**Kick-off: stage top incubator chamber with a heated lid**

Live-cell labs film cells for days on inverted microscopes. They need a small chamber on the stage that keeps two dishes warm, in humid air with 5% CO2. It is a premium instrument: performance comes before cost. We expect 300 a year.

**Stage.** The opening is 160 x 110 mm, made 0.1 to 0.4 mm larger, and 8 mm deep to a ledge at most 9 mm wide. Four clamps hold the insert at its short ends, 38.5 mm either side of the long axis. Round-tipped, each reaches 2 mm in, is 3 mm wide and takes a 2 mm key from above. Hose and leads apart, the chamber may hang 10 mm below the ledge, rise 35 mm above it, and reach 180 mm beyond the opening on the right and 5 mm elsewhere. Limit: 700 g without leads.

**Dishes.** 35 mm type, 10 to 12 mm high, lids to 40 mm. Light comes from above. Below, each needs a 26 mm clear view, its underside at most 1.5 mm above the chamber's lowest face. Other dish formats will follow, so dishes and whatever locates them come out without tools.

**Climate.** 37 °C within 30 minutes, settable to 45 °C, in rooms from 18 °C, with no dew in the light path. Gas arrives at 200 ml/min by hose of 3 mm bore. With the chamber shut, users also bring in eight 2 mm tubes and a 1 mm temperature probe.

**Controller (existing).** Two fused loops, each 24 V, 1.5 A, with a 10k thermistor. If one sticks on, no surface may pass 75 °C.

**Handling.** The lid stays attached, opens one-handed with at most 5 N, and survives a 50 N pull at its end of travel. Lid and dishes stay put when the stage accelerates at 5 m/s². Cleaning is by 70% ethanol wipe.

We machine, assemble and test in-house. Suppliers cover castings, mouldings, printed parts, sheet metal, extrusions, glass, springs, finishing and cables.

# The design

**What the stage leaves us**

The chamber has to be shallow. There are 10 mm below the ledge and 35 mm above it, and the only generous direction is to the right. The dishes must sit almost at the bottom, and a foot that drops through the ledge brings them 8 mm nearer the objective. The forces are small, apart from the 50 N pull on the lid. The harder problems are even heat, dew, and a lid that moves with a heater lead attached.

**A lid that goes sideways**

A hinged lid wide enough to cover the chamber stands about 100 mm tall when upright, against 35 mm allowed. A lift-off lid is ruled out because it must stay attached. So the lid slides to the right.

It measures 166 x 102 mm and travels 154 mm. Its left edge then stands at x = 71 mm from the chamber's centre, clear of the dish holder, which ends at 68.2 mm. Its right edge reaches 157 mm beyond the body.

Fully open, the lid's centre lies 33 mm beyond the two arms that carry it. Arms long enough to support it by themselves would always be in the user's way. Instead, a 2 mm thick tongue on each rail runs in a groove in the lid's edge and holds its inner end down. The play is 0.2 mm above and below the tongue and 0.15 mm at each side. Dowels set the rails' gauge.

The lid weighs about 150 g, so at 5 m/s² it pushes with 0.75 N. Its own friction, at a coefficient of 0.3, is only 0.45 N, and it would creep. A leaf spring in the rear rail presses on its flank with about 2 N. That adds 2 x 0.3 x 2 = 1.2 N, for about 1.6 N in all. Two magnet pairs hold the lid shut. Its lead follows in a free loop of 175 mm from a clip stuck on the stage, which keeps pulls on the cable away from the lid.

Two M1.6 screw heads under the lid end the travel in slots of the guide plate. If one screw takes the whole 50 N at 0.8 mm from the lid, its 1.17 mm core sees 40 N mm / 0.157 mm³, about 250 MPa. A2-70 screws yield at 450 MPa.

**Heat from the lid without a shadow**

Heating only the lid's frame would be simpler. But with 10 W/m²K lost to the room, 1.1 mm glass carries edge heat only about √(1 x 0.0011 / 10) = 0.010 m, and the window's middle is 39 mm from its long edges. It would mist.

So the upper pane carries a clear conducting film of 15 ohms a square. Between busbars 133 mm apart on an 86 mm wide pane, that gives 15 x 133 / 86 = 23 ohms, or 25 W at 24 V. At 49 °C in an 18 °C room the lid loses about 0.017 m² x 10 x 31 = 5 W, so there is plenty in hand.

A second pane shields the film from the humid side. An air gap between the panes could mist, so clear silicone fills it completely. The thermistor and thermal cut-out sit on the heated pane, 12 mm inside the window's edge, away from the cool frame and beside the light path.

**Heat from the base, into a holder that lifts out**

A heater in the dish holder would need contacts that part whenever it is changed. The heater therefore stays in the base: a 20 W foil strip in a channel, 1.4 mm of aluminium away from the holder's well. Its two 10 W zones run 80 mm along the long sides, evenly about both dishes. Heat crosses the ledge into the holder's rim.

Base, cover, riser and holder weigh about 350 g. Warming them by 19 K takes 350 x 0.9 x 19 / 20 = 300 s before losses.

Aluminium 6061 suits this. The alloy pieces weigh some 450 g, and in stainless steel they would pass 1.3 kg.

**A body in layers**

The heater channel and the gas groove need an open top for cutting and wiring, so a one-piece body would still need a cover. We stack instead: a 17 mm base, a 3 mm cover, a 6 mm riser with twelve M3 ports, and a 2.5 mm guide plate. Four M2 x 16 screws pass through the stack into the base.

Gas comes down a brass nipple with a 1.6 mm bore and along a level 3 x 2.5 mm groove, which opens 1.5 mm above the holder's rim. The groove has no low spot where water could stand. The shut lid lies flat on the plate, overlapping the mouth by 3.5 mm at the sides. That slows the loss of gas but holds no pressure.

The probe enters the left end through a silicone sleeve of 1 mm bore.

**Dishes held by magnets and springs**

Thumb screws would be slow in gloves and easy to drop. Each dish instead gets a ring on two posts with magnets in their feet, landing on steel pads. Two spring fingers press on the dish's lid with about 0.6 N each. Turning the posts in the ring sets it for dishes 10 to 12 mm high.

The holder sits on four magnet pairs with 1.15 mm between them and lifts by a central knob. A key in the well lets it in one way only.

**Making 300 a year**

Casting tools would not pay back at this volume, and the fitting faces would still need machining. Base, riser, guide plate, rails, lid frame, holder and lock rings are milled from plate or bar. This asks for round inside corners and for related faces to be cut in one set-up. The cover is laser cut from one sheet thickness. Knob, posts, nipple and spacing rings are turned. Springs are laser cut from hard strip and formed. The grommets for both leads share one silicone mould.

We buy the foil heater, thermistors, cut-outs, magnets, screws, dowels, plugs and cable clip.

**Order of assembly**

1. Bond magnets, heater, thermistor and cut-out into the base, fit the probe sleeve, solder the lead, already threaded through the cover and its grommet, and pot the channel.
2. Screw on the cover, fit the nipple, then place the riser and its port plugs.
3. Fit rails and drag spring to the guide plate, and screw it down through the stack.
4. Screw the tab to the lid frame, then build the lid upside down: gasket, heated pane, electrics, spacer, potting, then the inner pane into the wet silicone.
5. Slide the lid in and fit its stop screws through the open floor.
6. Add holder, dishes and locks.

**Check against the brief**

*Stage fit: met.* The base is 159.8 x 109.8 mm and 9 mm high above the ledge, so only it enters the opening. The foot is 137 x 89 mm and hangs 8 mm.

*Clamps: met.* Grooves 4 mm wide and 2.4 mm deep take their tips. Each has a straight key hole in the guide plate. The rear left one is a slot that opens into the nipple's notch. The notch's edge lies 1.3 mm off the clamp's line, so the notch alone would not let the key through, and a round 2.5 mm hole would leave a wall of only 0.05 mm.

*Room: met.* The tab's top is 30.5 mm above the ledge. The open lid reaches 157 mm to the right, and plate and lid stand out 3 mm on the left.

*Mass: met,* at about 600 g.

*Dishes: met from below, and from above for upright light; missed for a lamp's cone at the view's edge.* Post feet stand 41.5 mm apart, the viewing holes are 30 mm, and the dish underside is 1.3 mm above the foot's. Dishes, locks and holder come out by hand. The spring fingers reach over the dish's lid, and a band 28.4 mm wide between them is free of their shadow. With only 21.7 mm between them, each would shade (26 - 21.7) / 2 = 2.2 mm of the view. But the 1.2 mm to spare on each side lies some 11 mm above the cells, so at the view's edge light comes in unshaded only to about 6° off the vertical. What the lamp's cone needs beyond that has to be worked out, and the model doesn't have the room for it yet.

*Warm-up, 45 °C and dew: to be tested.* The sums above leave power in hand, but not yet counted is what the body loses to the room and into the stage's metal. That has to be worked out before release.

*Controller: met.* The loops draw 0.83 and 1.04 A.

*Stuck drive: to be tested.* Both cut-outs open at 60 °C; we estimate 61 to 66 °C at the lid's centre. The base's hottest surface is still to be calculated, as its cut-out sits beyond the heated length.

*Gas: to be tested.* 200 ml/min through 1.6 mm is only 1.7 m/s.

*Tubes: met,* with twelve ports. *Probe: met only for a flexible one:* its wire must turn upwards within about 4 mm. We must ask the buyer whether stiff probes are used; if so, the sleeve has to move up into the riser, above the stage.

*Lid force: to be tested.* We estimate a peak of 3.6 N as the magnets part.

*50 N pull: met,* as worked above.

*5 m/s²: to be tested.* The lid has about twice the drag it needs. The loaded holder, about 130 g, pushes with 0.65 N; weight and magnets press it down with 4.5 N, which gives 4.5 x 0.3 = 1.35 N of friction. On each dish the fingers' 1.2 N gives 0.36 N, enough for 72 g.

*Ethanol wipe: met* by anodised alloy, stainless steel, glass, brass and silicone, cold and unplugged.

*Known weak spots.* Wide open, the lid is guided over only 33 mm at the rear and 23 mm at the front, so it binds if pushed at a corner. The rails end 17 mm short of the arms and must be lengthened to guide it better. On a bare bench, about 1 N down on the open lid's tab tips the chamber, so it must be clamped for use. Its instructions must say so, and that off the stage a hand holds the body down while the lid is open. This hazard stays open until there is a bench stand that clamps the body. Potted heaters are replaced as whole units. The two right-hand body screws can be tightened through notches in the shut lid, but not drawn out until the lid's stop screws are taken out from below and the lid slides off.

design.py (build123d, millimetres) builds the pieces and their assembly, and ends with product, the parts list, where each made piece names the folder of its shop programs. Its other words: bodies: what moves as one, the first standing still; joins: how the copies of a body hold; joints: a tree, each at 0 in the pose drawn; after: joints that move first; holds_by: the pair that keeps a setting, or hand, or load; stops: copies that meet at the end of a range; order: each copy with the way it comes from, and how far; show: about six seconds of the product at work; comes_out: pulls right out; along: threaded on before the wire is fixed; beside: lies by the product; prop: only held or worked on; in_place: wound, tied or threaded where it sits; yearly: how many are made in a year; spec: the ratings, loads, sizes and flows of such a product; harnesses: wires and cables with their ends, holds and runs, cut to length. Part 1 of 2:

FILE: design.py
"""Stage top incubator: a heated base, a holder for two dishes and a sliding heated glass lid."""
from math import cos, radians, sin, tan

from build123d import *


# Body
LENGTH, WIDTH, CORNER = 160, 110, 7
FLANGE = (LENGTH - 0.2, WIDTH - 0.2, CORNER)  # stage insert 160x110, less its play
EDGE = 0.4
FOOT, FOOT_H = (137, 89, 6), 8
BASE_H, COVER_T, RISER_T, PLATE_T = 17, 3, 6, 2.5
RISER_Z = BASE_H + COVER_T
PLATE_Z = RISER_Z + RISER_T
TRACK_Z = PLATE_Z + PLATE_T
WELL, LEDGE_Z = (137, 95, 4), 10
UNDER_VIEW = (123, 82, 6)  # room for the objective
MOUTH = (145, 95, 3.5)
KEY_X, KEY_W, KEY_Y, KEY_R, KEY_PLAY = 52, 8, 41.5, 2.1, 1.5  # the holder goes in one way only
CLIP_X, CLIP_Y, CLIP_W, CLIP_Z = 79.5, 38.5, 4, 9.5  # the stage's clips or clamps hold the chamber down by the floors of these grooves
BODY_SCREWS = [(x, y) for x in (-75.5, 75.5) for y in (-37, 37)]
COVER_SCREWS = [(x, y) for x in (-75.5, 75.5) for y in (-14, 14)]
COVER_PLAY = 0.2  # round the well
M2, M2_CLEAR, M2_SINK, M2_SUNK, M2_DEPTH = 2, 2.4, 5.1, 0.3, 7.5  # the heads lie under the face
M16, M16_CLEAR, M16_BORE, M16_BORE_H, M16_DEPTH = 1.6, 1.8, 3.2, 1.7, 3.3
MAGNET_D, MAGNET_H = 3, 2
MAGNET_SEAT, MAGNET_DEEP = 3.1, 2.15  # magnets lie under the face, covered by their adhesive
BASE_MAGNET_DEEP = 3  # with this gap the four pairs pull less than the chamber weighs
HOLDER_MAGNETS = [(x, y) for x in (-65, 65) for y in (-25, 25)]

# Base heating
CHANNEL_WALL, CHANNEL_W = 1.4, 3
BAY_X, BAY_Y, BAY_WALL, BAY_R = -32, -41.5, 1.5, 1.6  # room for the solder joints
BAY_IN, BAY_OUT = -WELL[1] / 2 - CHANNEL_WALL, -WIDTH / 2 + BAY_WALL
HEATER_X, HEATER_Z, HEATER_T, HEATER_H, HEATER_TRACKS, HEATER_PATCH = -40, LEDGE_Z + 0.5, 0.4, 6, 2.5, (7, 2)
SENSOR, CUTOUT = (4, 2, 1.2), (4.8, 2.8, 0.9)
BASE_SENSOR_AT = (-58, BAY_IN - SENSOR[1] / 2, LEDGE_Z)
CUTOUT_AT = (-51, BAY_IN, 15)
BASE_CABLE, CABLE_SLOT = (-75.8, -48.1), (6, 3)
GROMMET_SLIT, GROMMET_FLANGE, GROMMET_FLANGE_T = (4.6, 1.3), (7.2, 4.2), 0.8  # the flange lies behind the wall
LEAD_L, PLUG_D, PLUG_L, BASE_PLUG, LID_PLUG = 1500, 12, 44, (-75, -225), (-55, -225)  # to the controller on the bench
LID_LOOP, ANCHOR, ANCHOR_AT = 175, (10, 8, 3.5), (0, -150)  # a clip on the stage keeps pulls off the loop that follows the lid
CABLE_NOTCH = (-73, -44, 6)

# Ports
NIPPLE_AT, NIPPLE_NOTCH = (-77, 43), 6.4
NIPPLE_M, NIPPLE_PITCH, NIPPLE_BORE, NIPPLE_AF, NIPPLE_HEX = 3, 0.5, 1.6, 5, 2.5
NIPPLE_SHANK, NIPPLE_RELIEF, NIPPLE_LEAD = COVER_T, 2.4, 0.3  # screwed into the heater cover
NIPPLE_H, BARB_D, BARB_NECK, BARB_TIP, BARB_L, BARB_LAND = 10, 3.6, 3, 2.8, 3, 0.5  # barb for hose of 3 mm bore
GAS_W, GAS_Z = 3, 14.5  # a level groove with no sump, from under the nipple to over the holder's rim
LEAD_NOTCH = (-79.5, 19, 4)  # leads the probe's wire up from its port, inside the stage's opening
PROBE_AT, PROBE_NOTCH_Z = (LEAD_NOTCH[0] + LEAD_NOTCH[2] / 2, LEAD_NOTCH[1], 14.3), 12
PROBE_SEAT, PROBE_DEEP, PROBE_WAY = 3.6, 4.5, 1.6
INSERT_D, INSERT_BORE, INSERT_L = 4, 1, 3  # grips a 1 mm thermocouple, and has room to lengthen
PORT_M, PORT_PITCH, PORT_COUNT = 3, 5.5, 6  # perfusion ports
PORT_YS = [(k - (PORT_COUNT - 1) / 2) * PORT_PITCH for k in range(PORT_COUNT)]

# Guide plate and rails
LID_L, LID_W, LID_T, LID_R = 166, 102, 6, 4
ARM_END, ARM_W, ARM_R = 121, 14, 5
PIN_D = 2.5
PIN_HOLES = [(x, y) for x in (-78.5, 78.5) for y in (-27, 27)]
CLIP_HOLES = [(-80, -CLIP_Y), (80, -CLIP_Y), (80, CLIP_Y)]
PLATE_HOLES = PIN_HOLES + CLIP_HOLES + [(-78.5, 0), (110, -51), (110, 51)]
LID_MAGNETS = [(-78.5, -4), (-78.5, 4)]
STOP_X, STOP_Y, STOP_HEAD, STOP_SLOT = 77, 31.5, 3, 3.8  # the stop screws hang under the lid
RAIL_X, RAIL_L, RAIL_W, RAIL_H, RAIL_R, LIP_T = 19, 170, 5.5, 4.5, 2.5, 2
SIDE_PLAY, LIP_PLAY = 0.15, 0.2
RAIL_FOOT = (WIDTH - LID_W) / 2 - SIDE_PLAY
RAIL_HOLES, RAIL_HOLE_IN = (-75, -25, 25, 75), 2.25
RAIL_SCREWS = [(RAIL_X + x, side * (WIDTH / 2 - RAIL_HOLE_IN)) for side in (-1, 1) for x in RAIL_HOLES]
DOWEL_D, DOWEL_L, DOWEL_SEAT, DOWEL_XS, DOWEL_IN = 2, 4, 2.02, (-81, 81), 2  # set the rails' gauge
DOWELS = [(RAIL_X + x, side * (WIDTH / 2 - DOWEL_IN)) for side in (-1, 1) for x in DOWEL_XS]
DRAG_X, DRAG_POCKET, DRAG_WINDOW, DRAG_BACK, DRAG_DEEP = 77, (26, 2), 17, 1, 2.2  # a leaf in the rear rail brakes the lid
DRAG_SPAN, DRAG_ANGLE, DRAG_W, DRAG_T, DRAG_R = 23, 13.6, 2, 0.3, 3

# Lid
LID_OPEN, STROKE = 76, 2 * STOP_X
GROOVE_Z, GROOVE_H, GROOVE_DEEP = RAIL_H - LIP_T - LIP_PLAY, LIP_T + 2 * LIP_PLAY, 1.8
WINDOW = (131, 78, 1.6)  # round corners
REBATE, REBATE_DEEP = (145, 93, 2.1), 5
TAB, TAB_H = (4.5, 24, 2), 4
TAB_X = LID_L / 2 - 4
TAB_YS, TAB_BORE_H = (-7, 7), 2.2  # screwed on from below
KEY_NOTCH = (75.5, 38, 4)  # with the lid shut, a key reaches the body screws and the stage's clamps through these
LID_CABLE = (-78.5, -39.2)
LID_BAY, LID_BAY_AT, LID_BAY_BLEND = (11, 7.6, 1.6), (-76, LID_CABLE[1]), 3
GLASS_T, GASKET_T, SPACER_T = 1.1, 0.5, 1.5
PANE = (140, 86, 3)
SPACER, SPACER_WINDOW = (132, 80, 2), (123, 71, 7)
BUSBAR, BUSBAR_X = (3, 82, 0.3), 68
PANE_Z = REBATE_DEEP - GASKET_T - GLASS_T
INNER_Z = PANE_Z - SPACER_T - GLASS_T
SENSOR_Y = -27  # 12 inside the window, where the frame no longer cools the glass, and beside the light path
LID_SENSOR_AT, LID_CUTOUT_AT = (-16, SENSOR_Y, PANE_Z - SENSOR[2]), (-10, SENSOR_Y, PANE_Z - CUTOUT[2])
GATE_X, GATE_W = -13, 16  # in the spacer, for their wires and the potting

# Holder
HOLDER_PLAY, HOLDER_Z, RIM_T = 0.3, 0.3, 3
HOLDER_H = LEDGE_Z + RIM_T - HOLDER_Z
HOLDER_TUB = (122, 81, 6)
TRAY, TRAY_FLOOR, TRAY_BEVEL = (118, 77, 4.5), 3, 3
DISH_XS = (-32.5, 32.5)
SEAT_D, SEAT_FLOOR, VIEW_D = 38.2, 1, 30
SCALLOP_Y, SCALLOP_R, SCALLOP_BLEND = 21, 9, 2  # let two fingers down to the dish's wall under its lid
SPACING_D, SPACING_BORE, SPACING_H, SPACING_LEAD = 38, 35.4, 1.5, 0.5  # takes dish 35
KNOB_D, KNOB_H, KNOB_HEAD, KNOB_HEAD_H, KNOB_HOLE = 6, 22, 11, 3, 5.5  # in the middle, so that the holder rises level
PAD, PAD_T, PAD_PLAY = (10, 4), 1, 0.1  # steel for the locks' magnets
DISH_D, DISH_H, DISH_TALL, DISH_LID_D, DISH_LID_H, DISH_WALL = 35, 10, 12, 38, 6, 1  # dish 35
DISH_Z = HOLDER_Z + SEAT_FLOOR
DISH_TOP = DISH_Z + DISH_H + DISH_WALL
FLOOR_Z = HOLDER_Z + TRAY_FLOOR

# Dish locks
LOCK_TURN, LOCK_Z, LOCK_T = -33, 13.5, 1.5
BOSS_X, BOSS_H = 17, 1  # thickens the ears for their threads
LOCK_D, LOCK_BORE, EAR_X, EAR_ANGLE, EAR_R = 42, 39, 25.5, 47, 3
POST_R, POST_M, POST_PITCH, POST_H, POST_FOOT_D, POST_FOOT_H, POST_LEAD = 23, 2.5, 0.45, 14, 4.5, 4, 0.3  # for dishes 10 to 12 high, lids to 41
RELIEF_W, POST_RELIEF = 0.9, 1.9
POST_MAGNET_H, POST_MAGNET_DEEP = 3, 3.1
FINGER_R, FINGER_ANGLE, FINGER_TURN = 21.5, -19, 208  # the fingers pass either side of the view
FINGER_AT = (FINGER_R * cos(radians(FINGER_ANGLE)), FINGER_R * sin(radians(FINGER_ANGLE)))
FINGER_W, FINGER_T, FINGER_BEND_R, FINGER_END_R = 3, 0.3, 1.5, 1.4
FINGER_ROOT, FINGER_TIP, FINGER_DOWN, FINGER_UP = 6, 3.5, 14, 30
FINGER_DROP = LOCK_Z + LOCK_T - DISH_TOP
TOE_R = FINGER_BEND_R + FINGER_T
TOE_SINK = TOE_R * (cos(radians(FINGER_UP - FINGER_DOWN) / 2) / cos(radians(FINGER_UP + FINGER_DOWN) / 2) - 1)
FINGER_SLOPE = (FINGER_DROP + TOE_SINK) / sin(radians(FINGER_DOWN))


def grown(rectangle, by):
    """A rounded rectangle's sizes, so much larger all round."""
    return rectangle[0] + 2 * by, rectangle[1] + 2 * by, rectangle[2] + by


def notch(x, y, width):
    """A round-ended notch that runs from (x, y) out through the nearer end."""
    with BuildSketch() as shape:
        with Locations((x + (10 if x > 0 else -10), y)):
            SlotCenterToCenter(20, width)
    return shape.sketch


def cable_notch():
    x, y, radius = CABLE_NOTCH
    with BuildSketch() as shape:
        with Locations((x, y)):
            RectangleRounded(30, 30, radius, align=Align.MAX)
    return shape.sketch


def channel_ring(width):
    """A band along the inner wall of the heater channel, from the bay round the right end to the rear."""
    with BuildSketch() as shape:
        RectangleRounded(*grown(WELL, CHANNEL_WALL + width))
        RectangleRounded(*grown(WELL, CHANNEL_WALL), mode=Mode.SUBTRACT)
        with Locations((HEATER_X, 0)):
            Rectangle(LENGTH, WIDTH, align=(Align.MAX, Align.CENTER), mode=Mode.SUBTRACT)
    return shape.sketch


def channel_outline():
    """The heater channel with its wiring bay."""
    left, right = -LENGTH / 2 + BAY_WALL, -WELL[0] / 2 - CHANNEL_WALL
    with BuildSketch() as shape:
        add(channel_ring(CHANNEL_W))
        with Locations((HEATER_X, -BAY_IN + CHANNEL_W / 2)):
            Circle(CHANNEL_W / 2)
        with BuildLine():
            FilletPolyline((left, BAY_Y), (left, BAY_OUT), (BAY_X, BAY_OUT), (BAY_X, BAY_IN), (right, BAY_IN), (right, BAY_Y), close=True,
                           radius=[BAY_R, CORNER - BAY_WALL, BAY_R, BAY_R, WELL[2] + CHANNEL_WALL, BAY_R])
        make_face()
    return shape.sketch


def clip_grooves():
    return [notch(x, y, CLIP_W) for x in (-CLIP_X, CLIP_X) for y in (-CLIP_Y, CLIP_Y)]


def well_outline(play=0, key_play=0):
    """The base's well with its key; with play, the holder's rim."""
    with BuildSketch() as shape:
        RectangleRounded(*grown(WELL, -play))
        with Locations((KEY_X, KEY_Y - play)):
            Rectangle(KEY_W + 2 * key_play, WIDTH, align=(Align.CENTER, Align.MIN), mode=Mode.SUBTRACT)
        fillet([v for v in shape.vertices() if v.Y > 0 and abs(v.X - KEY_X) < KEY_W], KEY_R)
    return shape.sketch


def make_base():
    with BuildPart() as base:
        with BuildSketch(Plane.XY.offset(FOOT_H)):
            RectangleRounded(*FLANGE)
        extrude(amount=BASE_H - FOOT_H)
        chamfer(base.edges().filter_by(Plane.XY), EDGE)
        with BuildSketch():
            RectangleRounded(*FOOT)
        extrude(amount=FOOT_H)
        with BuildSketch():
            RectangleRounded(*UNDER_VIEW)
        extrude(amount=BASE_H, mode=Mode.SUBTRACT)
        with BuildSketch(Plane.XY.offset(LEDGE_Z)):
            add(well_outline())
            add(channel_outline())
        extrude(amount=BASE_H, mode=Mode.SUBTRACT)
        with BuildSketch(Plane.XY.offset(CLIP_Z)):
            add(clip_grooves())
        extrude(amount=BASE_H, mode=Mode.SUBTRACT)
        with BuildSketch(Plane.XY.offset(PROBE_NOTCH_Z)):
            add(notch(*LEAD_NOTCH))
        extrude(amount=BASE_H, mode=Mode.SUBTRACT)
        with BuildSketch(Plane.XY.offset(GAS_Z)):
            SlotCenterPoint((-WELL[0] / 2, NIPPLE_AT[1]), NIPPLE_AT, GAS_W)
        extrude(amount=BASE_H, mode=Mode.SUBTRACT)
        with Locations(Plane.XY.offset(BASE_H)), Locations(*BODY_SCREWS, *COVER_SCREWS):
            Hole(M2 / 2, M2_DEPTH)
        with Locations(*[(x, y, LEDGE_Z) for x, y in HOLDER_MAGNETS]):
            Hole(MAGNET_SEAT / 2, BASE_MAGNET_DEEP)
        with Locations(Plane(PROBE_AT, z_dir=(-1, 0, 0))):
            Hole(PROBE_SEAT / 2, PROBE_DEEP)
            with Locations((0, 0, -PROBE_DEEP)):
                CounterSinkHole(PROBE_WAY / 2, PROBE_SEAT / 2, (LENGTH - WELL[0]) / 2, 118)
    return base.part


def base_electrics():
    """The heater, the cut-out, the thermistor and the cable's grommet, in the base."""
    return [Location((0, 0, HEATER_Z)) * make_base_heater(), Location(CUTOUT_AT, (90, 0, 0)) * block(CUTOUT),
            Location(BASE_SENSOR_AT) * block(SENSOR), Location((*BASE_CABLE, BASE_H)) * make_grommet()]


def make_base_potting():
    """Beds the heater against its wall, and anchors the cable behind the cover."""
    electrics = base_electrics()
    with BuildPart() as potting:
        with BuildSketch(Plane.XY.offset(LEDGE_Z)):
            add(channel_outline())
        extrude(amount=BASE_H - LEDGE_Z)
        add(electrics, mode=Mode.SUBTRACT)
    return potting.part


def make_heater_cover():
    with BuildPart() as cover:
        with BuildSketch():
            RectangleRounded(LENGTH, WIDTH, CORNER)
            RectangleRounded(*grown(WELL, COVER_PLAY), mode=Mode.SUBTRACT)
            add([*clip_grooves(), notch(*LEAD_NOTCH)], mode=Mode.SUBTRACT)
            with Locations(BASE_CABLE):
                SlotOverall(*CABLE_SLOT, rotation=90, mode=Mode.SUBTRACT)
        extrude(amount=COVER_T)
        with Locations(*BODY_SCREWS):
            Hole(M2_CLEAR / 2)
        with Locations(NIPPLE_AT):
            Hole(NIPPLE_M / 2)
        with Locations(Plane.XY.offset(COVER_T)), Locations(*COVER_SCREWS):
            CounterSinkHole(M2_CLEAR / 2, M2_SINK / 2, counter_sink_angle=90)
    return cover.part


def make_riser():
    with BuildPart() as riser:
        with BuildSketch():
            RectangleRounded(LENGTH, WIDTH, CORNER)
        extrude(amount=RISER_T)
        chamfer(riser.edges().group_by(Axis.Z)[0], EDGE)
        with BuildSketch():
            RectangleRounded(*MOUTH)
            add([cable_notch(), notch(*NIPPLE_AT, NIPPLE_NOTCH), notch(*LEAD_NOTCH), *clip_grooves()])
        extrude(amount=RISER_T, mode=Mode.SUBTRACT)
        with Locations(*BODY_SCREWS):
            Hole(M2_CLEAR / 2)
        with Locations(Plane.YZ), Locations(*[(y, RISER_T / 2) for y in PORT_YS]):
            Hole(PORT_M / 2)
    return riser.part


def make_guide_plate():
    with BuildPart() as plate:
        with BuildSketch() as outline:
            with Locations((-LID_L / 2, 0)):
                Rectangle(LID_L / 2 + ARM_END, WIDTH, align=(Align.MIN, Align.CENTER))
            with Locations((LID_L / 2, 0)):
                Rectangle(ARM_END, WIDTH - 2 * ARM_W, align=(Align.MIN, Align.CENTER), mode=Mode.SUBTRACT)
            fillet([v for v in outline.vertices() if v.X > 0], ARM_R)
            fillet([v for v in outline.vertices() if v.X < 0], CORNER)
            RectangleRounded(*MOUTH, mode=Mode.SUBTRACT)
            add([cable_notch(), notch(*NIPPLE_AT, NIPPLE_NOTCH), notch(*LEAD_NOTCH)], mode=Mode.SUBTRACT)
            with Locations((-80, CLIP_Y + 1.5)):  # the rear left clamp's key hole, open into the nipple's notch
                SlotCenterToCenter(3, PIN_D, rotation=90, mode=Mode.SUBTRACT)
            with Locations((0, -STOP_Y), (0, STOP_Y)):  # the lid's stop screws end their travel in these
                SlotOverall(STROKE + STOP_HEAD, STOP_SLOT, mode=Mode.SUBTRACT)
        extrude(amount=PLATE_T)
        with Locations(*PLATE_HOLES):
            Hole(PIN_D / 2)
        with Locations(*DOWELS):
            Hole(DOWEL_SEAT / 2)
        with Locations(Plane.XY.offset(PLATE_T)):
            with Locations(*BODY_SCREWS):
                CounterSinkHole(M2_CLEAR / 2, M2_SINK / 2, counter_sink_angle=90)
            with Locations(*LID_MAGNETS):
                Hole(MAGNET_SEAT / 2, MAGNET_DEEP)
        with Locations(*[Location(at, (180, 0, 0)) for at in RAIL_SCREWS]):
            CounterBoreHole(M16_CLEAR / 2, M16_BORE / 2, M16_BORE_H)
    return plate.part


def make_rail():
    """The outer face lies on y = 0, and the lip points to +y."""
    with BuildPart() as rail:
        with BuildSketch() as outline:
            Rectangle(RAIL_L, RAIL_W, align=(Align.CENTER, Align.MIN))
            fillet(outline.vertices().group_by(Axis.Y)[0], RAIL_R)
        extrude(amount=RAIL_H)
        chamfer([e for e in rail.edges().filter_by(Plane.XY) if e.center().Y < RAIL_W], EDGE)
        with Locations((0, RAIL_FOOT, 0)):
            Box(RAIL_L, RAIL_W, RAIL_H - LIP_T, align=(Align.CENTER, Align.MIN, Align.MIN), mode=Mode.SUBTRACT)
        with Locations(*[(x, RAIL_HOLE_IN) for x in RAIL_HOLES]):
            Hole(M16 / 2, M16_DEPTH)
        with Locations(*[(x, DOWEL_IN) for x in DOWEL_XS]):
            Hole(DOWEL_SEAT / 2, M16_DEPTH)
        with BuildSketch(), Locations((RAIL_X - DRAG_X, DRAG_BACK + DRAG_POCKET[1] / 2)):
            SlotOverall(*DRAG_POCKET)
            with Locations((0, 0.75 * DRAG_POCKET[1])):
                SlotOverall(DRAG_WINDOW, DRAG_POCKET[1])
        extrude(amount=DRAG_DEEP, mode=Mode.SUBTRACT)
    return rail.part


def make_drag_spring():
    """A flat vee: its tips stand on y = 0, and its crown bears on the lid's flank."""
    slope = radians(DRAG_ANGLE)
    tip, apex = Vector(DRAG_SPAN / 2, 0), Vector(0, DRAG_SPAN / 2 * tan(slope))
    outer_tip, outer_apex = tip + Vector(sin(slope), cos(slope)) * DRAG_T, apex + Vector(0, DRAG_T / cos(slope))
    with BuildPart() as spring:
        with BuildSketch() as side:
            Polygon(tip, outer_tip, outer_apex, (-outer_tip.X, outer_tip.Y), -tip, apex, align=None)
            for corner, radius in ((apex, DRAG_R), (outer_apex, DRAG_R + DRAG_T)):
                fillet(side.vertices().sort_by_distance(corner)[0], radius)
        extrude(amount=DRAG_W)
    return spring.part


def rebate_outline():
    with BuildSketch() as shape:
        RectangleRounded(*REBATE)
        with Locations(LID_BAY_AT):
            RectangleRounded(*LID_BAY)
        fillet(shape.vertices().sort_by_distance((-REBATE[0] / 2, LID_BAY_AT[1] + LID_BAY[1] / 2))[0], LID_BAY_BLEND)
    return shape.sketch


def make_lid_frame():
    with BuildPart() as lid:
        with BuildSketch():
            RectangleRounded(LID_L, LID_W, LID_R)
        extrude(amount=LID_T)
        chamfer(lid.edges().group_by(Axis.Z)[-1], EDGE)
        with BuildSketch():
            RectangleRounded(*WINDOW)
            add([cable_notch(), notch(*NIPPLE_AT, NIPPLE_NOTCH), notch(*LEAD_NOTCH)])
            add([notch(KEY_NOTCH[0], side * KEY_NOTCH[1], KEY_NOTCH[2]) for side in (-1, 1)])
            with Locations(LID_CABLE):
                SlotOverall(*CABLE_SLOT, rotation=90)
        extrude(amount=LID_T, mode=Mode.SUBTRACT)
        with BuildSketch():
            add(rebate_outline())
        extrude(amount=REBATE_DEEP, mode=Mode.SUBTRACT)
        with Locations(*[(0, side * LID_W / 2, GROOVE_Z + GROOVE_H / 2) for side in (-1, 1)]):
            Box(LID_L, 2 * GROOVE_DEEP, GROOVE_H, mode=Mode.SUBTRACT)
        with Locations(*PIN_HOLES):
            Hole(PIN_D / 2)
        with Locations(*LID_MAGNETS):
            Hole(MAGNET_SEAT / 2, MAGNET_DEEP)
        with Locations((-STOP_X, -STOP_Y), (-STOP_X, STOP_Y)):
            Hole(M16 / 2, M16_DEPTH + 1)
        with Locations(*[Location((TAB_X, y), (180, 0, 0)) for y in TAB_YS]):
            CounterBoreHole(M16_CLEAR / 2, M16_BORE / 2, TAB_BORE_H)
    return lid.part


def make_finger_tab():
    with BuildPart() as tab:
        with BuildSketch():
            RectangleRounded(*TAB)
        extrude(amount=TAB_H)
        chamfer(tab.edges().group_by(Axis.Z)[-1], EDGE)
        with Locations(*[(0, y) for y in TAB_YS]):
            Hole(M16 / 2, M16_DEPTH)
    return tab.part


def flat_piece(outline, thickness, window=None):
    with BuildPart() as piece:
        with BuildSketch():
            RectangleRounded(*outline)
            if window:
                RectangleRounded(*window, mode=Mode.SUBTRACT)
        extrude(amount=thickness)
    return piece.part


def make_pane_gasket():
    return flat_piece(PANE, GASKET_T, grown(WINDOW, 0.3))


def make_heated_pane():
    """Its underside carries a clear film of indium tin oxide, 15 ohms a square: 23 ohms between the busbars, 25 W at 24 V."""
    return flat_piece(PANE, GLASS_T)


def make_pane_spacer():
    """Open at the gate, so that it shuts no air in."""
    with BuildPart() as spacer:
        with BuildSketch():
            RectangleRounded(*SPACER)
            RectangleRounded(*SPACER_WINDOW, mode=Mode.SUBTRACT)
            with Locations((GATE_X, 0)):
                Rectangle(GATE_W, LID_W, align=(Align.CENTER, Align.MAX), mode=Mode.SUBTRACT)
        extrude(amount=SPACER_T)
    return spacer.part


def lid_electrics():
    """Both busbars, the thermistor, the cut-out and the cable's grommet, in the lid's frame."""
    return [*[Location((x, 0, PANE_Z - BUSBAR[2])) * make_busbar() for x in (-BUSBAR_X, BUSBAR_X)],
            Location(LID_SENSOR_AT, 90) * block(SENSOR), Location(LID_CUTOUT_AT, 90) * block(CUTOUT), Location((*LID_CABLE, REBATE_DEEP)) * make_grommet()]


def make_lid_potting():
    """Clear silicone that fills the rebate and the whole gap between the panes: nothing can mist there, and the cable is anchored in it."""
    embedded = [*lid_electrics(), Location((0, 0, PANE_Z - SPACER_T)) * make_pane_spacer()]
    with BuildPart() as potting:
        with BuildSketch(Plane.XY.offset(INNER_Z)):
            add(rebate_outline())
        extrude(amount=REBATE_DEEP - INNER_Z)
        for z, thickness in ((INNER_Z, GLASS_T), (PANE_Z, GLASS_T + GASKET_T)):
            with BuildSketch(Plane.XY.offset(z)):
                RectangleRounded(*PANE)
            extrude(amount=thickness, mode=Mode.SUBTRACT)
        add(embedded, mode=Mode.SUBTRACT)
    return potting.part


def make_inner_pane():
    return flat_piece(PANE, GLASS_T)


def make_busbar():
    return flat_piece((*BUSBAR[:2], 0.5), BUSBAR[2])


def pad_places():
    return [Location((x, 0), LOCK_TURN + turn) * Location((POST_R, 0), 90) for x in DISH_XS for turn in (0, 180)]


def make_dish_holder():
    with BuildPart() as holder:
        with BuildSketch():
            RectangleRounded(*HOLDER_TUB)
        extrude(amount=HOLDER_H - RIM_T)
        with BuildSketch(Plane.XY.offset(HOLDER_H - RIM_T)):
            RectangleRounded(*grown(WELL, -HOLDER_PLAY))
        extrude(amount=RIM_T)
        with BuildSketch(Plane.XY.offset(TRAY_FLOOR)):
            RectangleRounded(*TRAY)
        extrude(amount=HOLDER_H, mode=Mode.SUBTRACT)
        chamfer(holder.faces().sort_by(Axis.Z)[-1].inner_wires()[0].edges(), TRAY_BEVEL)
        with BuildSketch():
            add(well_outline(HOLDER_PLAY, KEY_PLAY))
        extrude(amount=HOLDER_H, mode=Mode.INTERSECT)
        with BuildSketch(Plane.XY.offset(SEAT_FLOOR)) as seats:
            with Locations(*[(x, 0) for x in DISH_XS]):
                Circle(SEAT_D / 2)
                with Locations((0, -SCALLOP_Y), (0, SCALLOP_Y)):
                    Circle(SCALLOP_R)
            fillet([v for v in seats.vertices() if SCALLOP_R < abs(v.Y) < SEAT_D / 2], SCALLOP_BLEND)
        extrude(amount=TRAY_FLOOR, mode=Mode.SUBTRACT)
        with Locations(*[(x, 0) for x in DISH_XS]):
            Hole(VIEW_D / 2)
        with BuildSketch(Plane.XY.offset(TRAY_FLOOR)):
            with Locations(*pad_places()):
                SlotOverall(PAD[0] + 2 * PAD_PLAY, PAD[1] + 2 * PAD_PLAY)
        extrude(amount=-PAD_T, mode=Mode.SUBTRACT)
        with Locations(*[(x, y, HOLDER_H - RIM_T) for x, y in HOLDER_MAGNETS]):
            Hole(MAGNET_SEAT / 2, MAGNET_DEEP)
        with Locations(Rotation(180, 0, 0)):
            CounterSinkHole(M2_CLEAR / 2, M2_SINK / 2, counter_sink_angle=90)
    return holder.part


def make_holder_knob():
    with BuildPart() as knob:
        with BuildSketch():
            Circle(KNOB_D / 2)
        extrude(amount=KNOB_H)
        with BuildSketch(Plane.XY.offset(KNOB_H)):
            Circle(KNOB_HEAD / 2)
        extrude(amount=-KNOB_HEAD_H)
        chamfer([e for e in knob.edges().filter_by(GeomType.CIRCLE) if e.radius > KNOB_D / 2 + EDGE], EDGE)
        Hole(M2 / 2, KNOB_HOLE)
    return knob.part


def make_landing_pad():
    with BuildPart() as pad:
        with BuildSketch():
            SlotOverall(*PAD)
        extrude(amount=PAD_T)
    return pad.part


def tube(outside, bore, length):
    with BuildPart() as piece:
        with BuildSketch():
            Circle(outside / 2)
            Circle(bore / 2, mode=Mode.SUBTRACT)
        extrude(amount=length)
    return piece.part


def make_spacing_ring():
    with BuildPart() as ring:
        add(tube(SPACING_D, SPACING_BORE, SPACING_H))
        chamfer(ring.faces().sort_by(Axis.Z)[-1].inner_wires()[0].edges(), SPACING_LEAD)
    return ring.part


def make_probe_insert():
    return tube(INSERT_D, INSERT_BORE, INSERT_L)


def make_grommet():
    """The flange's bearing face is at z = 0."""
    with BuildPart() as grommet:
        with BuildSketch():
            SlotOverall(*CABLE_SLOT, rotation=90)
        extrude(amount=COVER_T)
        with BuildSketch():
            SlotOverall(*GROMMET_FLANGE, rotation=90)
        extrude(amount=-GROMMET_FLANGE_T)
        with BuildSketch():
            SlotOverall(*GROMMET_SLIT, rotation=90)
        extrude(amount=COVER_T, both=True, mode=Mode.SUBTRACT)
    return grommet.part


def make_lock_ring():
    slant = radians(EAR_ANGLE)
    ear, side = (LOCK_D / 2 - EAR_X * cos(slant)) / sin(slant), LOCK_D / 2 / sin(slant)
    with BuildPart() as ring:
        with BuildSketch() as outline:
            Polygon((EAR_X, ear), (0, side), (-EAR_X, ear), (-EAR_X, -ear), (0, -side), (EAR_X, -ear), align=None)
            fillet(outline.vertices().group_by(Axis.X)[1], LOCK_D / 2)
            fillet([v for v in outline.vertices() if abs(v.X) > POST_R], EAR_R)
            Circle(LOCK_BORE / 2, mode=Mode.SUBTRACT)
        extrude(amount=LOCK_T)
        with BuildSketch():
            add(outline.sketch)
            Rectangle(2 * BOSS_X, 2 * LOCK_D, mode=Mode.SUBTRACT)
        extrude(amount=-BOSS_H)
        with PolarLocations(POST_R, 2):
            Hole(POST_M / 2)
        with PolarLocations(FINGER_R, 2, FINGER_ANGLE):
            Hole(M16 / 2)
    return ring.part


def make_lock_post():
    foot, stem, neck = POST_FOOT_D / 2, POST_M / 2, POST_RELIEF / 2
    with BuildPart() as post:
        with BuildSketch(Plane.XZ):
            Polygon((0, 0), (foot, 0), (foot, POST_FOOT_H), (neck, POST_FOOT_H), (neck, POST_FOOT_H + RELIEF_W), (stem, POST_FOOT_H + RELIEF_W),
                    (stem, POST_H - POST_LEAD), (stem - POST_LEAD, POST_H), (0, POST_H), align=None)
        revolve(axis=Axis.Z)
        Hole(MAGNET_SEAT / 2, POST_MAGNET_DEEP)
    return post.part


def make_spring_finger():
    """The screw hole is the origin, and the toe presses on the dish's lid."""
    with BuildPart() as finger:
        with BuildSketch(Plane.XZ) as side:
            with BuildLine():
                root = Line((-FINGER_W / 2, 0), (FINGER_ROOT, 0))
                slope = PolarLine(root @ 1, FINGER_SLOPE, -FINGER_DOWN)
                tip = PolarLine(slope @ 1, FINGER_TIP, FINGER_UP)
                knee, toe = root @ 1, slope @ 1
                knee_top = knee + Vector(FINGER_T * tan(radians(FINGER_DOWN) / 2), FINGER_T)
                toe_top = toe + Vector(0, FINGER_T / cos(radians(FINGER_UP + FINGER_DOWN) / 2)).rotate(Axis.Z, (FINGER_UP - FINGER_DOWN) / 2)
                Polyline(tip @ 1, tip @ 1 + Vector(0, FINGER_T).rotate(Axis.Z, FINGER_UP), toe_top, knee_top, (-FINGER_W / 2, FINGER_T), root @ 0)
            make_face()
            for corner, radius in ((knee, FINGER_BEND_R), (knee_top, TOE_R), (toe, TOE_R), (toe_top, FINGER_BEND_R)):
                fillet(side.vertices().sort_by_distance(corner)[0], radius)
        extrude(amount=FINGER_W / 2, both=True)
        fillet(finger.edges().filter_by(lambda e: abs(e.length - FINGER_T) < 1e-6), FINGER_END_R)
        Hole(M16_CLEAR / 2)
    return finger.part


def make_gas_nipple():
    """The shoulder that seats on the cover is at z = 0."""
    bore, shank, relief, neck, barb = NIPPLE_BORE / 2, NIPPLE_M / 2, NIPPLE_RELIEF / 2, BARB_NECK / 2, BARB_D / 2
    with BuildPart() as nipple:
        with BuildSketch(Plane.XZ):
            Polygon((bore, -NIPPLE_SHANK), (shank - NIPPLE_LEAD, -NIPPLE_SHANK), (shank, NIPPLE_LEAD - NIPPLE_SHANK), (shank, -RELIEF_W),
                    (relief, -RELIEF_W), (relief, 0), (neck, NIPPLE_HEX), (neck, NIPPLE_H - BARB_L),
                    (barb, NIPPLE_H - BARB_L), (barb, NIPPLE_H - BARB_L + BARB_LAND), (BARB_TIP / 2, NIPPLE_H), (bore, NIPPLE_H), align=None)
        revolve(axis=Axis.Z)
        with BuildSketch():
            RegularPolygon(NIPPLE_AF / 2, 6, major_radius=False)
            Circle(bore, mode=Mode.SUBTRACT)
        extrude(amount=NIPPLE_HEX)
    return nipple.part


# Bought parts
def make_base_heater():
    """Two equal zones heat the long sides, evenly about both dishes; only their feed tracks run round the end."""
    with BuildPart() as heater:
        with BuildSketch():
            add(channel_ring(HEATER_T))
            with Locations((HEATER_X, BAY_IN)):
                Rectangle(*HEATER_PATCH, align=(Align.MIN, Align.MAX))
        extrude(amount=HEATER_H)
        with Locations((-HEATER_X, 0, HEATER_TRACKS)):
            Box(LENGTH, WIDTH, HEATER_H, align=(Align.MIN, Align.CENTER, Align.MIN), mode=Mode.SUBTRACT)
    return heater.part


def block(size):
    with BuildPart() as piece:
        Box(*size, align=(Align.CENTER, Align.CENTER, Align.MIN))
    return piece.part


def cup(outside, height):
    with BuildPart() as piece:
        with BuildSketch():
            Circle(outside / 2)
        extrude(amount=height)
        offset(amount=-DISH_WALL, openings=piece.faces().sort_by(Axis.Z)[-1])
    return piece.part


def make_cable_plug():
    """The cable leaves it at z = 0."""
    body = PLUG_D / 2
    with BuildPart() as plug:
        with BuildSketch(Plane.XZ):
            Polygon((0, 0), (body - 1.5, 0), (body, 8), (body, PLUG_L - 8), (body - 1, PLUG_L - 8), (body - 1, PLUG_L), (0, PLUG_L), align=None)
        revolve(axis=Axis.Z)
    return plug.part


def make_cable_clip():
    with BuildPart() as clip:
        add(flat_piece((*ANCHOR[:2], 1), ANCHOR[2]))
        with BuildSketch(Plane.XZ), Locations((0, ANCHOR[2] / 2)):
            SlotOverall(*GROMMET_SLIT)
        extrude(amount=ANCHOR[1], both=True, mode=Mode.SUBTRACT)
    return clip.part


def pin(d, length, edge):
    """A magnet or a dowel."""
    with BuildPart() as piece:
        with BuildSketch():
            Circle(d / 2)
        extrude(amount=length)
        chamfer(piece.edges().filter_by(GeomType.CIRCLE), edge)
    return piece.part


def screw(d, length, head_d=0, head_h=0, key=0, sunk=False):
    """Cap, countersunk or headless socket screw."""
    top = 0 if sunk else head_h
    with BuildPart() as piece:
        with BuildSketch():
            Circle(d / 2)
        extrude(amount=-length)
        if sunk:
            Cone(d / 2, head_d / 2, head_h, align=(Align.CENTER, Align.CENTER, Align.MAX))
        elif head_d:
            Cylinder(head_d / 2, head_h, align=(Align.CENTER, Align.CENTER, Align.MIN))
        if key:
            with BuildSketch(Plane.XY.offset(top)):
                RegularPolygon(key / 2, 6, major_radius=False)
            extrude(amount=-d / 2, mode=Mode.SUBTRACT)
    return piece.part

if __name__ == "__main__":
    magnet, post_magnet, dowel, rail = pin(MAGNET_D, MAGNET_H, 0.15), pin(MAGNET_D, POST_MAGNET_H, 0.15), pin(DOWEL_D, DOWEL_L, 0.2), make_rail()
    heater, base_cutout, base_sensor, base_grommet = base_electrics()
    *busbars, lid_sensor, lid_cutout, lid_grommet = lid_electrics()
    pad, spacing, ring, post, finger = make_landing_pad(), make_spacing_ring(), make_lock_ring(), make_lock_post(), make_spring_finger()
    dish, dish_lid = cup(DISH_D, DISH_H), cup(DISH_LID_D, DISH_LID_H)
    body_screw, cover_screw = (screw(M2, length, 4.48, 1.24, 1.3, sunk=True) for length in (16, 6))
    cap_screw, tab_screw = (screw(M16, length, STOP_HEAD, 1.6, 1.5) for length in (3, 6))
    pan_screw, plug = screw(M16, 2.5, 3.2, 1.3), screw(PORT_M, 6, key=1.5)
    cable_plug = make_cable_plug()
    lid, over = Location((LID_OPEN, 0, TRACK_Z)), Rotation(180, 0, 0)
    locks = [Location((x, 0, 0), LOCK_TURN) for x in DISH_XS]
    ears = [lock * Rotation(0, 0, turn) for lock in locks for turn in (0, 180)]
    assembly = Compound(children=[
        Location() * make_base(),  # Base-1
        heater,  # Base heater-1
        base_cutout,  # Thermal cut-out-1
        base_sensor,  # Thermistor-1
        Location() * make_base_potting(),  # Base potting-1
        Location((0, 0, BASE_H)) * make_heater_cover(),  # Heater cover-1
        base_grommet,  # Base grommet-1
        *[Location((*at, RISER_Z - M2_SUNK)) * cover_screw for at in COVER_SCREWS],  # Cover screw
        Location((*NIPPLE_AT, RISER_Z), 30) * make_gas_nipple(),  # Gas nipple-1
        Location(PROBE_AT, (0, 90, 0)) * Location((0, 0, PROBE_DEEP - INSERT_L)) * make_probe_insert(),  # Probe insert-1
        Location((0, 0, RISER_Z)) * make_riser(),  # Riser-1
        *[Location((end * LENGTH / 2, y, RISER_Z + RISER_T / 2), (0, end * 90, 0)) * plug for end in (-1, 1) for y in PORT_YS],  # Port plug
        Location((0, 0, PLATE_Z)) * make_guide_plate(),  # Guide plate-1
        *[Location((RAIL_X, side * WIDTH / 2, TRACK_Z), 90 + side * 90) * rail for side in (-1, 1)],  # Rail
        *[Location((*at, PLATE_Z + M16_BORE_H)) * over * cap_screw for at in RAIL_SCREWS],  # Rail screw
        *[Location((*at, TRACK_Z - DOWEL_L / 2)) * dowel for at in DOWELS],  # Rail dowel
        Location((DRAG_X, WIDTH / 2 - DRAG_BACK, TRACK_Z), 180) * make_drag_spring(),  # Drag spring-1
        *[Location((*at, TRACK_Z - M2_SUNK)) * body_screw for at in BODY_SCREWS],  # Body screw
        *[Location((*at, LEDGE_Z - BASE_MAGNET_DEEP)) * magnet for at in HOLDER_MAGNETS],  # Base magnet
        *[Location((*at, TRACK_Z - MAGNET_DEEP)) * magnet for at in LID_MAGNETS],  # Plate magnet
        lid * make_lid_frame(),  # Lid frame-1
        lid * Location((TAB_X, 0, LID_T)) * make_finger_tab(),  # Finger tab-1
        *[lid * Location((TAB_X, y, TAB_BORE_H)) * over * tab_screw for y in TAB_YS],  # Tab screw
        lid * lid_grommet,  # Lid grommet-1
        lid * Location((0, 0, REBATE_DEEP - GASKET_T)) * make_pane_gasket(),  # Pane gasket-1
        lid * Location((0, 0, PANE_Z)) * make_heated_pane(),  # Heated pane-1
        *[lid * busbar for busbar in busbars],  # Busbar
        lid * lid_sensor,  # Thermistor-2
        lid * lid_cutout,  # Thermal cut-out-2
        lid * Location((0, 0, PANE_Z - SPACER_T)) * make_pane_spacer(),  # Pane spacer-1
        lid * Location((0, 0, INNER_Z)) * make_inner_pane(),  # Inner pane-1
        lid * make_lid_potting(),  # Lid potting-1
        *[lid * Location((*at, MAGNET_DEEP - MAGNET_H)) * magnet for at in LID_MAGNETS],  # Lid magnet
        *[lid * Location((-STOP_X, y)) * over * cap_screw for y in (-STOP_Y, STOP_Y)],  # Stop screw
        Location((0, 0, HOLDER_Z)) * make_dish_holder(),  # Dish holder-1
        Location((0, 0, FLOOR_Z)) * make_holder_knob(),  # Holder knob-1
        Location((0, 0, HOLDER_Z + M2_SUNK)) * over * cover_screw,  # Knob screw-1
        *[Location((*at, LEDGE_Z + MAGNET_DEEP - MAGNET_H)) * magnet for at in HOLDER_MAGNETS],  # Holder magnet
        *[Location((0, 0, FLOOR_Z - PAD_T)) * place * pad for place in pad_places()],  # Landing pad
        *[Location((x, 0, DISH_Z)) * spacing for x in DISH_XS],  # Spacing ring
        *[Location((x, 0, DISH_Z)) * dish for x in DISH_XS],  # Dish
        *[Location((x, 0, DISH_TOP)) * over * dish_lid for x in DISH_XS],  # Dish lid
        *[lock * Location((0, 0, LOCK_Z)) * ring for lock in locks],  # Lock ring
        *[ear * Location((POST_R, 0, FLOOR_Z)) * post for ear in ears],  # Lock post
        *[ear * Location((POST_R, 0, FLOOR_Z + POST_MAGNET_DEEP - POST_MAGNET_H)) * post_magnet for ear in ears],  # Post magnet
        *[ear * Location((*FINGER_AT, LOCK_Z + LOCK_T), FINGER_TURN) * finger for ear in ears],  # Spring finger
        *[ear * Location((*FINGER_AT, LOCK_Z + LOCK_T + FINGER_T)) * pan_screw for ear in ears],  # Finger screw
        *[Location((*at, PLUG_D / 2), (90, 0, 0)) * cable_plug for at in (BASE_PLUG, LID_PLUG)],  # Cable plug
        Location(ANCHOR_AT) * make_cable_clip(),  # Cable clip-1
    ])


def copies(name, *numbers):
    """copies("Rail", 2) is both rails; copies("Lock post", 3, 4) the third to the fourth."""
    first, last = numbers if len(numbers) == 2 else (1, *numbers)
    return [f"{name}-{n}" for n in range(first, last + 1)]


def made(name, material, finish, **more):
    return {name: {"folder": name.lower().replace(" ", "_"), "material": material, "finish": finish, **more}}


def thread(male, d, pitch, x, y, z0, z1):
    return {"male": male, "d": d, "pitch": pitch, "from": [x, y, z0], "to": [x, y, z1]}


def in_lid(x, y, z):
    return [x + LID_OPEN, y, z + TRACK_Z]


ALLOY, BLACK = "aluminium 6061-T6", "black anodised"
FILM = "float glass coated with indium tin oxide, 15 ohms a square, film down"
UP, DOWN, LEFT, RIGHT, FRONT, REAR = [0, 0, 1], [0, 0, -1], [-1, 0, 0], [1, 0, 0], [0, -1, 0], [0, 1, 0]
SHUT, WIDE = -LID_OPEN, STROKE - LID_OPEN
POSTS = [[x + side * POST_R * cos(radians(LOCK_TURN)), side * POST_R * sin(radians(LOCK_TURN)), FLOOR_Z] for x in DISH_XS for side in (1, -1)]
POST_IN = (LOCK_Z - BOSS_H - FLOOR_Z - POST_FOOT_H) / POST_PITCH * 360
POST_OUT = POST_IN - (POST_H - POST_FOOT_H) / POST_PITCH * 360
POST_TALL = (DISH_H - DISH_TALL) / POST_PITCH * 360
BAY_MID, TAB_Y = BAY_IN - SENSOR[1] / 2, BAY_IN - 0.7
CUTOUT_Z, SOLDER_Z = CUTOUT_AT[2], PANE_Z - SPACER_T / 2
LID_TABS = [in_lid(LID_CUTOUT_AT[0] + x, SENSOR_Y - CUTOUT[0] / 2, SOLDER_Z) for x in (-0.9, 0.9)]
TAB_AT, PLUG_AT = in_lid(TAB_X, 0, LID_T + TAB_H / 2), [-LENGTH / 2, PORT_YS[0], RISER_Z + RISER_T / 2]
LID_DRAG = [*copies("Lid magnet", 2), *copies("Plate magnet", 2), ["Drag spring-1", "Lid frame-1"], ["Lid frame-1", "Guide plate-1"], ["Lid frame-1", "Rail-1"]]
GUTTER_X, GUTTER_Y, GUTTER_Z = -(PANE[0] + REBATE[0]) / 4, -(PANE[1] + REBATE[1]) / 4, 2.8
LID = ["Lid frame-1", "Finger tab-1", "Lid grommet-1", "Pane gasket-1", "Heated pane-1", "Pane spacer-1", "Inner pane-1", "Lid potting-1", "Thermistor-2", "Thermal cut-out-2",
       *copies("Busbar", 2), *copies("Lid magnet", 2), *copies("Stop screw", 2), *copies("Tab screw", 2)]
LID_WIDE = {copy: [WIDE, 0, 0] for copy in LID}


def lock_body(n):
    return [f"Lock ring-{n}", *copies("Spring finger", 2 * n - 1, 2 * n), *copies("Finger screw", 2 * n - 1, 2 * n)]


def lift(name, on, at, travel, **more):
    return {"name": name, "type": "slide", "on": on, "moves": name, "at": at, "axis": UP, "range": [0, travel], "loose": True, **more}


def controller(n, at):
    return {"on": f"Cable plug-{n}", "drawn": f"Cable plug-{n}", "by": "push-pull 4", "at": [*at, PLUG_D / 2], "out": REAR, "fitted_in_place": True, "keyed": f"key {n}"}


def coil(x, y, radius, start, end):
    """Spare lead, laid on the bench in a spiral that narrows from one angle to the other."""
    angles = range(start, end, 45 if end > start else -45)
    return [[round(x + (radius - 0.8 * k) * cos(radians(a))), round(y + (radius - 0.8 * k) * sin(radians(a))), 1.5] for k, a in enumerate(angles)]


def cores(unit, amps, feed, back):
    """The four cores of a flat silicone cable, to which grommet and potting bond: two for the heater and two for its thermistor."""
    return [[f"{unit} +24V", "controller.3", feed, "AWG26 silicone orange", amps], [f"{unit} 0V", "controller.1", back, "AWG26 silicone brown", amps],
            [f"{unit} NTC A", "controller.4", "sensor.1", "AWG26 silicone yellow", 0.001], [f"{unit} NTC B", "controller.2", "sensor.2", "AWG26 silicone red", 0.001]]


def each(pieces, way, travel=20, **more):
    return {"put": pieces, "from": way, "travel": travel, **more}


product = {
    "name": "Stage top incubator with sliding heated lid",
    "yearly": 300,
    "pieces": {
        **made("Base", ALLOY, BLACK),
        **made("Base potting", "silicone", "clear"),
        **made("Heater cover", "aluminium 5052-H32", BLACK, threads=[thread(False, NIPPLE_M, NIPPLE_PITCH, *NIPPLE_AT, COVER_T, 0)]),
        **made("Riser", ALLOY, BLACK),
        **made("Guide plate", ALLOY, BLACK),
        **made("Rail", ALLOY, BLACK),
        **made("Drag spring", "stainless spring steel 301", "stainless steel", flexible=True),  # formed 0.7 higher than it sits, it presses with 2 N
        **made("Lid frame", ALLOY, BLACK),
        **made("Finger tab", ALLOY, BLACK),
        **made("Pane gasket", "silicone", "black rubber"),
        **made("Heated pane", "soda-lime glass", "clear", stock=FILM),
        **made("Pane spacer", "silicone", "clear"),
        **made("Inner pane", "soda-lime glass", "clear"),
        **made("Lid potting", "silicone", "clear"),
        **made("Busbar", "copper", "tin"),
        **made("Gas nipple", "brass C360", "brass", threads=[thread(True, NIPPLE_M, NIPPLE_PITCH, 0, 0, -RELIEF_W, -NIPPLE_SHANK)]),
        **made("Probe insert", "silicone", "#c5ccd4 plastic"),
        **made("Base grommet", "silicone", "black rubber", folder="grommet"),
        **made("Lid grommet", "silicone", "black rubber", folder="grommet"),
        **made("Dish holder", ALLOY, BLACK),
        **made("Holder knob", ALLOY, BLACK),
        **made("Landing pad", "stainless steel 430", "stainless steel"),
        **made("Spacing ring", ALLOY, "blue anodised"),
        **made("Lock ring", ALLOY, BLACK, threads=[thread(False, POST_M, POST_PITCH, x, 0, LOCK_T, -BOSS_H) for x in (-POST_R, POST_R)]),
        **made("Lock post", "stainless steel 303", "stainless steel", threads=[thread(True, POST_M, POST_PITCH, 0, 0, POST_FOOT_H + RELIEF_W, POST_H)]),
        **made("Spring finger", "stainless spring steel 301", "stainless steel", flexible=True),  # drawn as it sits; formed 0.5 further, it presses with 0.6 N
        "Base heater": {"bought": "polyimide foil heater strip 24 V 20 W, two zones of 10 W", "material": "polyimide", "finish": "#b8741a plastic", "grams": 2},
        "Thermal cut-out": {"bought": "miniature bimetal thermal cut-out 60 C 28 V 2 A, insulated, self-holding until the supply is off", "finish": "black plastic", "grams": 0.1},
        "Thermistor": {"bought": "insulated NTC thermistor 10k", "finish": "black plastic", "grams": 0.1},
        "Cable plug": {"bought": "push-pull cable plug, 4 pins, 24 V 3 A", "finish": "black plastic", "grams": 8},
        "Cable clip": {"bought": "self-adhesive clip for flat cable", "material": "PA6", "finish": "black plastic", "grams": 0.3},
        # All screws are set with threadlocker, the nipple with thread sealant, and the port plugs with silicone grease
        "Cover screw": {"bought": "ISO10642 M2x6", "finish": "stainless steel"},
        "Knob screw": {"bought": "ISO10642 M2x6", "finish": "stainless steel"},
        "Body screw": {"bought": "ISO10642 M2x16", "finish": "stainless steel"},
        "Rail screw": {"bought": "ISO4762 M1.6x3", "finish": "stainless steel"},
        "Stop screw": {"bought": "ISO4762 M1.6x3", "finish": "stainless steel"},
        "Tab screw": {"bought": "ISO4762 M1.6x6", "finish": "stainless steel"},
        "Rail dowel": {"bought": "ISO2338 2x4", "finish": "stainless steel"},
        "Finger screw": {"bought": "ISO7045 M1.6x2.5", "finish": "stainless steel"},
        "Port plug": {"bought": "ISO4026 M3x6", "finish": "stainless steel"},
        **{f"{place} magnet": {"bought": "MAGNET 3x2", "finish": "nickel"} for place in ("Base", "Holder", "Plate", "Lid")},
        "Post magnet": {"bought": "MAGNET 3x3", "finish": "nickel"},
        "Dish": {"bought": "Petri dish 35 x 10", "material": "PS medical", "finish": "clear", "grams": 2, "prop": True},
        "Dish lid": {"bought": "Petri dish lid 35", "material": "PS medical", "finish": "clear", "grams": 1.7, "prop": True},
    },
    "bodies": {
        "frame": ["Base-1"],
        "lid": LID,
        "holder": ["Dish holder-1", "Holder knob-1", "Knob screw-1", *copies("Holder magnet", 4), *copies("Landing pad", 4), *copies("Spacing ring", 2)],
        **{f"dish {n}": [f"Dish-{n}", f"Dish lid-{n}"] for n in (1, 2)},
        **{f"lock {n}": lock_body(n) for n in (1, 2)},
        **{f"post {n}": [f"Lock post-{n}", f"Post magnet-{n}"] for n in (1, 2, 3, 4)},
        "plug": ["Port plug-1"],
    },
    "joins": [  # glue is epoxy at magnets, dowels and pads, conductive adhesive at the busbars, and silicone elsewhere
        *[[piece, "Base-1", "glue"] for piece in ("Base heater-1", "Thermal cut-out-1", "Thermistor-1", "Base potting-1", "Heater cover-1", *copies("Base magnet", 4))],
        ["Probe insert-1", "Base-1", "press"],
        ["Base grommet-1", "Heater cover-1", "glue"],
        *[[piece, "Guide plate-1", "glue"] for piece in (*copies("Plate magnet", 2), *copies("Rail dowel", 4))],
        *[[piece, "Lid frame-1", "glue"] for piece in ("Pane gasket-1", "Lid grommet-1", "Lid potting-1", *copies("Lid magnet", 2))],
        *[[piece, "Heated pane-1", "glue"] for piece in ("Pane gasket-1", "Pane spacer-1", "Thermistor-2", "Thermal cut-out-2", *copies("Busbar", 2))],
        ["Inner pane-1", "Lid potting-1", "glue"],
        *[[piece, "Dish holder-1", "glue"] for piece in (*copies("Holder magnet", 4), *copies("Landing pad", 4))],
        *[[f"Post magnet-{n}", f"Lock post-{n}", "glue"] for n in (1, 2, 3, 4)],
        *[[f"Spacing ring-{n}", "Dish holder-1", "rests"] for n in (1, 2)],
        *[[f"Dish lid-{n}", f"Dish-{n}", "rests"] for n in (1, 2)],
    ],
    "joints": [
        {"name": "lid", "type": "slide", "on": "frame", "moves": "lid", "at": in_lid(0, 0, 0), "axis": RIGHT, "range": [SHUT, WIDE],
         "holds_by": ["Drag spring-1", "Lid frame-1"]},
        lift("holder", "frame", [0, 0, LEDGE_Z], 40, after={"lid": WIDE}),
        *[lift(f"lock {n}", "holder", [x, 0, LOCK_Z], 50, after={"lid": WIDE}) for n, x in enumerate(DISH_XS, 1)],
        *[lift(f"dish {n}", "holder", [x, 0, DISH_Z], 35, after={"lid": WIDE, f"lock {n}": 50}) for n, x in enumerate(DISH_XS, 1)],
        # A film of re-adjustable locking compound keeps each post set; turned where it stands, a post raises its ring
        *[{"name": f"post {n}", "type": "screw", "on": f"lock {(n + 1) // 2}", "moves": f"post {n}", "at": at, "axis": UP, "pitch": POST_PITCH,
           "range": [POST_OUT, POST_IN], "comes_out": True, "after": {"lid": WIDE, f"lock {(n + 1) // 2}": 50}} for n, at in enumerate(POSTS, 1)],
        # All twelve port plugs unscrew alike; one has the joint
        {"name": "plug", "type": "screw", "on": "frame", "moves": "plug", "at": PLUG_AT, "axis": LEFT,
         "pitch": 0.5, "range": [0, 12 * 360], "comes_out": True},
    ],
    "stops": [{"joint": "lid", "at": end, "between": ["Stop screw-1", "Guide plate-1"]} for end in (SHUT, WIDE)],
    "beside": ["Cable clip-1"],
